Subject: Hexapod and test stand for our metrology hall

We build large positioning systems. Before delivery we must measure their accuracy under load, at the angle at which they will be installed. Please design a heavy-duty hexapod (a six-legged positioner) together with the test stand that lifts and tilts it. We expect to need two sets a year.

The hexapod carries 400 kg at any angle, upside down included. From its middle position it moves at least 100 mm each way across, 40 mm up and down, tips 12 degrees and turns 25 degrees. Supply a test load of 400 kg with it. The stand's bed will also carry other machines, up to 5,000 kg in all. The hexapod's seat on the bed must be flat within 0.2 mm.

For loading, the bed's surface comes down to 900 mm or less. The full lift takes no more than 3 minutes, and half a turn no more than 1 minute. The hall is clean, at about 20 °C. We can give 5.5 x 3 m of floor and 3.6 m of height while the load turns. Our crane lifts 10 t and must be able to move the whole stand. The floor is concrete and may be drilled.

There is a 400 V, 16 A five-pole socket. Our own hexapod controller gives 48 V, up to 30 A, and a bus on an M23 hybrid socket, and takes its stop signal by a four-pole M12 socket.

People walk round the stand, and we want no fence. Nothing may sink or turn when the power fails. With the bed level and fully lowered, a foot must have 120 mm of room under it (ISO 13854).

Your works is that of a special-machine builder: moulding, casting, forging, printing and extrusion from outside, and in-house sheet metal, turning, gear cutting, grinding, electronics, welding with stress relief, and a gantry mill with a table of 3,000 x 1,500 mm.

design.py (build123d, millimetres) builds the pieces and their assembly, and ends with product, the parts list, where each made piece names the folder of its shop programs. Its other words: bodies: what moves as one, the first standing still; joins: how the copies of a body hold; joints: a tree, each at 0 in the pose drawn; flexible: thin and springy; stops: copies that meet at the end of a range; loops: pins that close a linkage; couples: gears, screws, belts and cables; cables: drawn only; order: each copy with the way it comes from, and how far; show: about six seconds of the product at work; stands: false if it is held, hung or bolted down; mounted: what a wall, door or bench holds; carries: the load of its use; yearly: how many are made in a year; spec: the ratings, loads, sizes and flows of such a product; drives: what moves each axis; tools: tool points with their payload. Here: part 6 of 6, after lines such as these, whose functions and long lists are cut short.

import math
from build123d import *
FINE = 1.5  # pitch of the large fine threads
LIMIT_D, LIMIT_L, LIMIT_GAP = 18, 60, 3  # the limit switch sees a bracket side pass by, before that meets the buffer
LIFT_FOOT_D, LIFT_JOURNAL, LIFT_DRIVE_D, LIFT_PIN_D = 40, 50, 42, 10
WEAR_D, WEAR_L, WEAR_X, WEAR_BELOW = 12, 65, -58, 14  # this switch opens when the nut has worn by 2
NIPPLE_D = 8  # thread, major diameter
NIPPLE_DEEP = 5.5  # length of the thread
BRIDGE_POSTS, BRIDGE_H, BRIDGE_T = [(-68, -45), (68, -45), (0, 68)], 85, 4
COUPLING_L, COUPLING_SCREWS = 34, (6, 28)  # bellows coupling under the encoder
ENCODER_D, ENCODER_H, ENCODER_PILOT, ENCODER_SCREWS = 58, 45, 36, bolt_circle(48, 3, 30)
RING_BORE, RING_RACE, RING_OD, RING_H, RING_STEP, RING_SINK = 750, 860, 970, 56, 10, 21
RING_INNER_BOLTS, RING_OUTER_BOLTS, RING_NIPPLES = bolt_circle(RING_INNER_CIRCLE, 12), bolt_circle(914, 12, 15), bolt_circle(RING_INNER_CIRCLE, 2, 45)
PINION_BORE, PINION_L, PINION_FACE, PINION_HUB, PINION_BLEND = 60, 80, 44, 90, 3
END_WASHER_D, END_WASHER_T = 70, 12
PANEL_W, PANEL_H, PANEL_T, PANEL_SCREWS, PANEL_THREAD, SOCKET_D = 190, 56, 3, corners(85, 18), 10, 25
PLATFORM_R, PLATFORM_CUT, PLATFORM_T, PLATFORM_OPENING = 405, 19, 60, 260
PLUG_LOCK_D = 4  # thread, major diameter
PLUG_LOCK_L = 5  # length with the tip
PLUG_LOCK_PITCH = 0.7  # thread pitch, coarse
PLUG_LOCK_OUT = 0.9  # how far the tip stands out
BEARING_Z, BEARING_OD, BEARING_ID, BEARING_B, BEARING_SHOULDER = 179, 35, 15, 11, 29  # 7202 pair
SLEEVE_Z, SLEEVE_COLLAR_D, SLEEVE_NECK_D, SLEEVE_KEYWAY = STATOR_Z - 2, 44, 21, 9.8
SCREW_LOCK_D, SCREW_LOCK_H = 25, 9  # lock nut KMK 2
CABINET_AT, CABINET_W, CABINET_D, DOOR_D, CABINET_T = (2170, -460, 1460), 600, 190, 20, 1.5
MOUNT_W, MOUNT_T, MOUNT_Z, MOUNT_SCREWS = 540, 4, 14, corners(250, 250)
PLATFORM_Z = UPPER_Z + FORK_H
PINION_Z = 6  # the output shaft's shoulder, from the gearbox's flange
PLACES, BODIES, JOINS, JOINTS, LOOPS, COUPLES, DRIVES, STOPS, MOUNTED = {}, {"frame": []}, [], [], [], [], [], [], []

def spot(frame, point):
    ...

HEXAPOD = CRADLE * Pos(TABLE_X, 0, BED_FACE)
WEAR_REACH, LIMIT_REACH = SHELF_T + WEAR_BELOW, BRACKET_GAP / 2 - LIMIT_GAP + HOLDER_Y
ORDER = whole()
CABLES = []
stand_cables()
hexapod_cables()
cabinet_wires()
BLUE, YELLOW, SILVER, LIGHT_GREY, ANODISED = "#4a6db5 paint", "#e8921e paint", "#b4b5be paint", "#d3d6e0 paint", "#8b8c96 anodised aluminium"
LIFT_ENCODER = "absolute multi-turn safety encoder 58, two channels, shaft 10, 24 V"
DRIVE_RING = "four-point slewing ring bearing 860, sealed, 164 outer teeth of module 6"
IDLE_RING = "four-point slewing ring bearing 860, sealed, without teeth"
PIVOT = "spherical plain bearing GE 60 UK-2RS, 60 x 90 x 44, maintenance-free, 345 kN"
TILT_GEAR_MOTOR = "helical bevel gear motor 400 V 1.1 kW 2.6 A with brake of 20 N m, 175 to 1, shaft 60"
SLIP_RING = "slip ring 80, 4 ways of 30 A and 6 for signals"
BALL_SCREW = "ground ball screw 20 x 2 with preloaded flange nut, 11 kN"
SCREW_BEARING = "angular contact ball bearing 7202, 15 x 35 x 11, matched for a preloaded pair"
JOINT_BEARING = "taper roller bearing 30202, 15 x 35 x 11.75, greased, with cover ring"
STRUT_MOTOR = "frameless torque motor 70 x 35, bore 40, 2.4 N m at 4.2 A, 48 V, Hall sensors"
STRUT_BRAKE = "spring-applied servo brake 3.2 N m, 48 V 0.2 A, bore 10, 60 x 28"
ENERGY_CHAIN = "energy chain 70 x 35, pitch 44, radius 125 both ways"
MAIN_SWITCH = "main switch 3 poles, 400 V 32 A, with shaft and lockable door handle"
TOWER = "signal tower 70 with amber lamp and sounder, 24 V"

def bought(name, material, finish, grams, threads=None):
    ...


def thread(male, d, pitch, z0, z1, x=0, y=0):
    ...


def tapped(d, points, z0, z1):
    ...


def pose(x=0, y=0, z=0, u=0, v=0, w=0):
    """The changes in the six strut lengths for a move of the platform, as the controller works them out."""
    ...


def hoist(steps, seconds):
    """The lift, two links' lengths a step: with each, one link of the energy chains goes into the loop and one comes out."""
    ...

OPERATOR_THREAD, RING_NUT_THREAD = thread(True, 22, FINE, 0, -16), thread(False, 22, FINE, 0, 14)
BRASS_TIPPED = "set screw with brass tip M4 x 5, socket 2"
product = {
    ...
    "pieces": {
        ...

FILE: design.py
        "Standoff": bought("hexagon standoff M6 x 85, male and female", "stainless steel", "stainless steel", 90, [thread(True, 6, 1, 0, -10), thread(False, 6, 1, BRIDGE_H, BRIDGE_H - 14)]),
        "Bellows coupling": bought("bellows coupling 10 x 10 with set screw hubs", "aluminium", "black anodised aluminium", 35, [{"male": False, "d": 4, "pitch": 0.7, "from": [14, 0, z], "to": [LIFT_PIN_D / 2, 0, z]} for z in COUPLING_SCREWS]),
        "Set screw M4x8": {"bought": "ISO4026 M4x8"},
        "Nut M8": {"bought": "ISO4032 M8"},
        "Window bolt": bought("hexagon set bolt M20 x 130, threaded to the head", "steel", "zinc steel", 395, [thread(True, 20, 2.5, 0, -130)]),
        "Lift encoder": bought(LIFT_ENCODER, "aluminium", "aluminium", 260, tapped(3, ENCODER_SCREWS, 0, 8)),
        "Lift encoder shaft": bought(LIFT_ENCODER, "stainless steel", "stainless steel", 35),
        "Stop buffer": bought("rubber buffer 40 x 30, stud M8", "rubber NR", "black rubber", 60, [thread(True, 8, 1.25, 0, -18)]),
        "Proximity switch": bought("inductive proximity switch M18 x 1, range 5, 24 V, normally closed", "brass", "nickel", 60, [thread(True, LIMIT_D, 1, 0, -LIMIT_REACH)]),
        "Wear switch": bought("inductive proximity switch M12 x 1, range 2, 24 V, normally closed", "brass", "nickel", 30, [thread(True, WEAR_D, 1, 0, -WEAR_REACH)]),
        "Grease nipple": bought("grease nipple M8x1, DIN 71412 A, straight", "zinc steel", "zinc steel", 4.4, [thread(True, NIPPLE_D, 1, -NIPPLE_DEEP, 0)]),
        "Floor anchor": bought("bonded floor anchor M20, the end that stands out of the concrete", "steel", "zinc steel", 135, [thread(True, 20, 2.5, 55, 0)]),
        "Washer M20": {"bought": "ISO7089 M20"},
        "Nut M16": {"bought": "ISO4032 M16"},
        "Nut M20": {"bought": "ISO4032 M20"},
        "Cable duct": bought("cable trunking 50 x 40 with lid", "PVC", "#8d9094 plastic", 400),
        "Floor duct": bought("walk-over floor duct 80 x 30 with lid and two end straps, cut to length", "aluminium", "#8d9094 paint", 2150),
        "Chain link": bought(ENERGY_CHAIN, "PA6-GF30", "black plastic", 48),
        "Chain end": bought(ENERGY_CHAIN, "PA6-GF30", "black plastic", 46),
        "Stop plug": bought("cable plug M12, 4 poles, keyed", "brass", "nickel", 20),
        "Mains plug": bought("CEE plug 400 V 16 A, 5 poles, with cord clamp", "PA6", "#c0281e plastic", 190),
        "Drive inner ring": bought(DRIVE_RING, "alloy steel 42CrMo4", "steel", 48000),
        "Drive outer ring": bought(DRIVE_RING, "alloy steel 42CrMo4", "steel", 58000, tapped(16, RING_OUTER_BOLTS, RING_H, RING_H - 32)),
        "Idle inner ring": bought(IDLE_RING, "alloy steel 42CrMo4", "steel", 48000),
        "Idle outer ring": bought(IDLE_RING, "alloy steel 42CrMo4", "steel", 52000, tapped(16, RING_OUTER_BOLTS, RING_H, RING_H - 32)),
        "Pivot outer ring": bought(PIVOT, "bearing steel", "ground steel", 500),
        "Pivot inner ring": bought(PIVOT, "bearing steel", "ground steel", 580),
        "Support washer": bought("support washer DIN 988 S 60 x 75 x 3", "spring steel", "ground steel", 37),
        "Shaft circlip": {**bought("shaft circlip DIN 471 60 x 2, groove 57 x 2.15", "spring steel", "blackened steel", 13.3), "flexible": True},
        "Bore circlip": {**bought("bore circlip DIN 472 90 x 3, groove 93.5 x 3.15", "spring steel", "blackened steel", 38), "flexible": True},
        "Dowel 20x60": bought("hardened dowel pin 20 m6 x 60, steel, ISO 8734", "hardened steel, 60 HRC", "ground steel", 147),
        "Dowel 12x40": bought("hardened dowel pin 12 m6 x 40, steel, ISO 8734", "hardened steel, 60 HRC", "ground steel", 35.5),
        "Sill spacer": bought("thick washer 17 x 40 x 6, DIN 7349, ground down to fit", "steel", "steel", 24),
        "Access plug": bought("rubber push-in plug for a hole of 30", "rubber EPDM", "black rubber", 5),
        "Tilt gearbox": bought(TILT_GEAR_MOTOR, "cast iron", SILVER, 84000),
        "Tilt output": bought(TILT_GEAR_MOTOR, "steel C45", "steel", 16000, [thread(False, 12, 1.75, PINION_Z + PINION_L - END_WASHER_T - 1, PINION_Z + PINION_L - END_WASHER_T - 33)]),
        "Tilt motor": bought(TILT_GEAR_MOTOR, "aluminium", "#a9aab2 paint", 15000),
        "Tilt motor cowl": bought(TILT_GEAR_MOTOR, "mild steel", "#cfd0d8 paint", 6000),
        "Key 18x11x63": bought("parallel key DIN 6885 A 18 x 11 x 63", "steel C45", "steel", 92),
        "Slip ring": bought(SLIP_RING, "aluminium", "aluminium", 800),
        "Slip ring rotor": bought(SLIP_RING, "stainless steel", "stainless steel", 700),
        "Angle ring": bought("magnetic encoder ring 81, bore 40, absolute 18 bit", "mild steel S235", "black steel", 370),
        "Angle reader": bought("magnetic encoder reader, two channels, absolute 18 bit, gap to 1.3, 24 V", "zinc", "zinc", 32),
        "Joint bearing outer ring": bought(JOINT_BEARING, "bearing steel 100Cr6", "ground steel", 16),
        "Joint bearing inner ring": bought(JOINT_BEARING, "bearing steel 100Cr6 ring and rollers, pressed steel cage", "ground steel", 36),
        "Plug lock screw": bought(BRASS_TIPPED, "steel, 45H", "blackened steel", 0.25, [thread(True, PLUG_LOCK_D, PLUG_LOCK_PITCH, PLUG_LOCK_OUT, PLUG_LOCK_L)]),
        "Plug lock tip": bought(BRASS_TIPPED, "brass", "brass", 0.046),
        "Ball screw": bought(BALL_SCREW, "bearing steel", "bright steel", 690, [thread(True, BEARING_ID, 1, SLEEVE_Z - 10, SLEEVE_Z)]),
        "Ball nut": bought(BALL_SCREW, "bearing steel", "grey steel", 260),
        "Screw bearing outer ring": bought(SCREW_BEARING, "bearing steel", "ground steel", 22),
        "Screw bearing inner ring": bought(SCREW_BEARING, "bearing steel", "ground steel", 23),
        "Lock nut KMK2": bought("self-locking slotted nut KMK 2, M15 x 1", "steel", "steel", 18, [thread(False, BEARING_ID, 1, 0, SCREW_LOCK_H)]),
        "Key 5x5x20": bought("parallel key DIN 6885 A 5 x 5 x 20", "steel C45", "steel", 4),
        "Key 3x3x12": bought("parallel key DIN 6885 A 3 x 3 x 12", "steel C45", "steel", 1),
        "Stator": bought(STRUT_MOTOR, "laminated silicon steel", "steel", 385),
        "End winding": bought(STRUT_MOTOR, "copper, potted", "copper", 30),
        "Rotor": bought(STRUT_MOTOR, "steel ring with neodymium magnets", "nickel", 200),
        "Brake": bought(STRUT_BRAKE, "mild steel S235", "zinc steel", 380),
        "Brake disc": bought(STRUT_BRAKE, "steel hub, disc with linings", "black linings", 35),
        "Strut encoder": bought("on-axis magnetic encoder module 30, 16 bit, 3.3 V", "FR4", "black plastic", 8),
        "Encoder magnet": bought("encoder magnet 8 x 2.5, magnetised across", "neodymium", "nickel", 1),
        "Switch magnet": bought("arc magnet 45 x 49 x 4, 90 degrees, magnetised outward, north pole outside", "neodymium", "nickel", 2.2),
        "Stop ring": bought("polyurethane buffer ring 50 x 57 x 3", "TPU", "#b5651d plastic", 2),
        "Guide band": {**bought("piston guide strip 1.5 x 5.6, cut to length", "PTFE", "#6b4a2b plastic", 4), "flexible": True},
        "Rod bush": bought("plain bush ISO 4379, 50 x 58 x 30", "bronze", "bronze", 180),
        "Snap ring": {**bought("snap ring for bores SB 58, a circlip without lugs", "spring steel", "blackened steel", 6), "flexible": True},
        "Wiper": bought("press-in rod wiper 50 x 58 x 5", "rubber NBR", "black rubber", 6),
        "Groove cover": bought("self-adhesive aluminium tape 20 x 0.3, cut to length", "aluminium", ANODISED, 3),
        "Lead bush": bought("rubber grommet sleeve 2.2 x 4 x 6", "rubber NBR", "black rubber", 0.1),
        "Conduit sleeve": bought("rubber cable sleeve 12 x 44 x 20", "rubber EPDM", "black rubber", 32),
        "Bed sleeve": bought("rubber cable sleeve 12 x 30 x 20", "rubber EPDM", "black rubber", 14),
        "Base sleeve": bought("rubber cable sleeve 14 x 18 x 30", "rubber EPDM", "black rubber", 4),
        "Reader sleeve": bought("rubber cable sleeve 6 x 14 x 20", "rubber EPDM", "black rubber", 3),
        "Small cable clip": bought("self-adhesive holder for a cable of 5", "PA6", "grey plastic", 1),
        "Large cable clip": bought("self-adhesive holder for a cable of 11", "PA6", "grey plastic", 2),
        "Toothed washer": bought("toothed lock washer DIN 6798 A 6.4", "spring steel", "zinc steel", 0.4),
        "Earth lug": bought("ring lug DIN 46234 M6, 6 mm2", "copper", "tin", 2),
        "Filter fan": bought("filter fan 24 V 6 W, 55 m3/h, clips into 125 x 125", "ABS", LIGHT_GREY, 480),
        "Outlet filter": bought("outlet filter with louvres, clips into 125 x 125", "ABS", LIGHT_GREY, 160),
        "Gland M12": {"bought": "GLAND M12", "finish": "grey plastic"},
        "Board spacer": bought("spacer sleeve 3.2 x 6 x 25", "PA6", "white plastic", 0.6),
        "Feed plug": bought("JST VH header with plug, 5 poles, 10 A, keyed", "PA6, tinned brass pins", "white plastic", 3.2),
        "Motor plug": bought("JST VH header with plug, 3 poles, 10 A, keyed", "PA6, tinned brass pins", "white plastic", 2),
        "Distributor": bought("fuse block with fixing ears, 58 V 32 A, for seven mini blade fuses, with return and bus terminals", "PA6", "grey plastic", 60),
        "Blade fuse": bought("mini blade fuse 7.5 A, 58 V", "PA6, zinc blades", "#7a4a24 plastic", 0.6),
        "Release fuse": bought("mini blade fuse 3 A, 58 V", "PA6, zinc blades", "#7a4a9a plastic", 0.6),
        "Base socket": bought("panel socket M23 hybrid, 48 V 30 A, release line and bus", "brass", "nickel", 60, [thread(True, SOCKET_D, FINE, 0, -14), thread(True, 23, 1, 20, 9)]),
        "Socket nut": bought("lock nut M25 x 1.5", "brass", "nickel", 9, [thread(False, SOCKET_D, FINE, 0, 4)]),
        "Base plug": bought("cable plug M23 hybrid, keyed, 48 V 30 A, release line and bus", "brass", "nickel", 130, [thread(False, 23, 1, 0, 12)]),
        "Enclosure": bought("wall enclosure 600 x 600 x 210, IP54, with cut-outs and earth stud", "steel DC01", LIGHT_GREY, 10600, tapped(8, MOUNT_SCREWS, MOUNT_Z, CABINET_T + 1)),
        "Door": bought("door for a wall enclosure 600 x 600, with cut-outs and earth stud", "steel DC01", LIGHT_GREY, 4600),
        "Door gasket": bought("self-adhesive door gasket 7 x 5", "foam", "black foam", 25),
        "Door hinge": bought("cabinet hinge 50 x 36", "zinc", "black paint", 35),
        "Tapping screw 4.2x9.5": {"bought": "TAPPING 4.2x9.5"},
        "Operator panel": bought("key panel 3.6 inch, 165 x 97, 24 V, with clips", "PC-ABS", "#7f8fb0 plastic", 250),
        "Legend plate": bought("legend holder 30 x 50", "PA6", "black plastic", 3),
        "Push button": bought("push button 22 mm, flush, spring return", "PA6", "white plastic", 12, [OPERATOR_THREAD]),
        "Selector switch": bought("selector switch 22 mm, two positions", "PA6", "black plastic", 16, [OPERATOR_THREAD]),
        "Off button": bought("push button 22 mm, flush, spring return, red", "PA6", "#c0203a plastic", 12, [OPERATOR_THREAD]),
        "Contact block": bought("contact block with ring nut, 2 contacts, 24 V 4 A", "PA6", "grey plastic", 25, [RING_NUT_THREAD]),
        "Stop collar": bought("emergency stop collar 60", "PA6", "#f0c814 plastic", 6),
        "Emergency stop": bought("emergency stop button 22 mm, head 40, twist to release", "PA6", "#d8202a plastic", 35, [OPERATOR_THREAD]),
        "Main switch plate": bought("main switch plate 68", "PA6", "#f0c814 plastic", 12),
        "Main switch knob": bought(MAIN_SWITCH, "PA6", "#8e1a26 plastic", 45, [OPERATOR_THREAD]),
        "Main switch": bought(MAIN_SWITCH, "PA6", "grey plastic", 200),
        "Lock plate": bought("lock escutcheon", "PA6", "black plastic", 3),
        "Lock insert": bought("double-bit lock insert", "zinc", "black paint", 45, [OPERATOR_THREAD]),
        "Lock cam": bought("lock nut with cam", "steel", "zinc steel", 45, [RING_NUT_THREAD]),
        "Gland M20": bought("cable gland M20 x 1.5", "PA6", "grey plastic", 12, [thread(True, 20, FINE, 0, -8)]),
        "Gland nut": bought("lock nut M20 x 1.5", "PA6", "grey plastic", 2, [thread(False, 20, FINE, 0, 5)]),
        "Tower foot": bought(TOWER, "PC", "black plastic", 80, [thread(True, 22, FINE, 0, -14)]),
        "Tower lamp": bought(TOWER, "PC", "#f07818 plastic", 90),
        "Tower sounder": bought(TOWER, "PC", "black plastic", 110),
        "Ring nut M22": bought("lock nut M22 x 1.5", "PA6", "black plastic", 2, [thread(False, 22, FINE, 0, 6)]),
        "Inverter": bought("frequency inverter 400 V 2.2 kW 5.6 A with heat sink and fan, safe torque off, brake chopper and brake output", "PC-ABS V0", "#3c4148 plastic", 1400),
        "Brake resistor": bought("brake resistor 300 ohms 200 W with thermal cut-out", "aluminium", "aluminium", 380),
        "Brake chopper": bought("brake chopper for 48 V, cuts in at 53 V, with resistor of 200 W (1 kW for 10 s) and thermal contact", "aluminium", "black anodised aluminium", 1100),
        "DIN rail": bought("top-hat rail EN 60715 35 x 7.5", "steel DC01", "zinc steel", 160),
        "PLC": bought("fail-safe PLC 24 V, 24 inputs, 10 outputs, 3 two-channel encoder inputs", "PC-ABS V0", "#3c4148 plastic", 420),
        "Safety relay": bought("safety relay 24 V, two channels, four contacts", "PA6", "#f0c814 plastic", 190),
        "Contactor": bought("contactor 400 V 18 A, coil 24 V", "PA6", "grey plastic", 350),
        "Feed contactor": bought("DC contactor 2 poles, 60 V 40 A, coil 24 V, with mirror contact", "PA6", "grey plastic", 420),
        "Circuit protector": bought("electronic circuit protector 24 V, 8 channels of 2 A", "PC-ABS V0", "grey plastic", 130),
        "Power supply": bought("power supply 400 V to 24 V 10 A", "aluminium", "aluminium", 900),
        "Circuit breaker": bought("circuit breaker 3 poles, 400 V 10 A", "PA6", "white plastic", 330),
        "Terminal row": bought("row of 34 terminals, 4 mm2, with earth terminals", "PA6", "grey plastic", 340),
        "Cap screw M3x10": {"bought": "ISO4762 M3x10"},
        "Cap screw M3x16": {"bought": "ISO4762 M3x16"},
        "Cap screw M3x35": {"bought": "ISO4762 M3x35"},
        "Cap screw M3x40": {"bought": "ISO4762 M3x40"},
        "Cap screw M4x8": {"bought": "ISO4762 M4x8"},
        "Cap screw M4x10": {"bought": "ISO4762 M4x10"},
        "Cap screw M4x12": {"bought": "ISO4762 M4x12"},
        "Cap screw M4x20": {"bought": "ISO4762 M4x20"},
        "Cap screw M5x8": {"bought": "ISO4762 M5x8"},
        "Cap screw M5x45": {"bought": "ISO4762 M5x45"},
        "Cap screw M6x10": {"bought": "ISO4762 M6x10"},
        "Cap screw M6x12": {"bought": "ISO4762 M6x12"},
        "Cap screw M6x20": {"bought": "ISO4762 M6x20"},
        "Cap screw M6x60": {"bought": "ISO4762 M6x60"},
        "Cap screw M6x150": {"bought": "ISO4762 M6x150"},
        "Cap screw M8x12": {"bought": "ISO4762 M8x12"},
        "Cap screw M10x35": {"bought": "ISO4762 M10x35"},
        "Cap screw M10x80": {"bought": "ISO4762 M10x80"},
        "Cap screw M12x30": {"bought": "ISO4762 M12x30"},
        "Cap screw M12x35": {"bought": "ISO4762 M12x35"},
        "Cap screw M12x40": {"bought": "ISO4762 M12x40"},
        "Cap screw M12x60": {"bought": "ISO4762 M12x60"},
        "Cap screw M16x40": {"bought": "ISO4762 M16x40"},
        "Cap screw M16x50": {"bought": "ISO4762 M16x50"},
        "Cap screw M20x50": {"bought": "ISO4762 M20x50"},
        "Countersunk screw M4x16": {"bought": "ISO10642 M4x16"},
        "Countersunk screw M12x35": {"bought": "ISO10642 M12x35"},
        "Hexagon bolt M16x40": {"bought": "ISO4017 M16x40"},
        "Hexagon bolt M16x45": {"bought": "ISO4017 M16x45"},
        "Hexagon bolt M20x70": {"bought": "ISO4017 M20x70"},
        "Hexagon bolt M20x100": {"bought": "ISO4017 M20x100"},
        "Hexagon bolt M24x80": {"bought": "ISO4017 M24x80"},
    },
    "bodies": BODIES,
    "joins": JOINS,
    "joints": JOINTS,
    "loops": LOOPS,
    "couples": COUPLES,
    "stops": STOPS,
    "drives": DRIVES,
    "cables": CABLES,
    "order": ORDER,
    "tools": [{"on": "Platform-1", "at": spot(HEXAPOD, (0, 0, PLATFORM_Z + PLATFORM_T)), "payload_kg": 400}],
    "show": [
        *hoist(range(9), 0.15),
        {"move": {"tilt": 47}, "seconds": 0.8},
        {"move": pose(x=110), "seconds": 0.5},
        {"move": pose(y=-110), "seconds": 0.5},
        {"move": pose(z=50), "seconds": 0.5},
        {"move": pose(u=15), "seconds": 0.5},
        {"move": pose(w=30), "seconds": 0.5},
        {"move": {"tilt": 360, **pose()}, "seconds": 2},
        *hoist(range(8, -1, -1), 0.12),
    ],
    "carries": [{"on": ["Bed top middle-1"], "newtons": 49000}],  # to be tilted, load and cradle together must balance within the tilt drive's rated torque
    "stands": False,
    "mounted": MOUNTED,
    "spec": {
        "grams": 8500000,
        "volts": 400,
        "watts": 5500,
    },
}
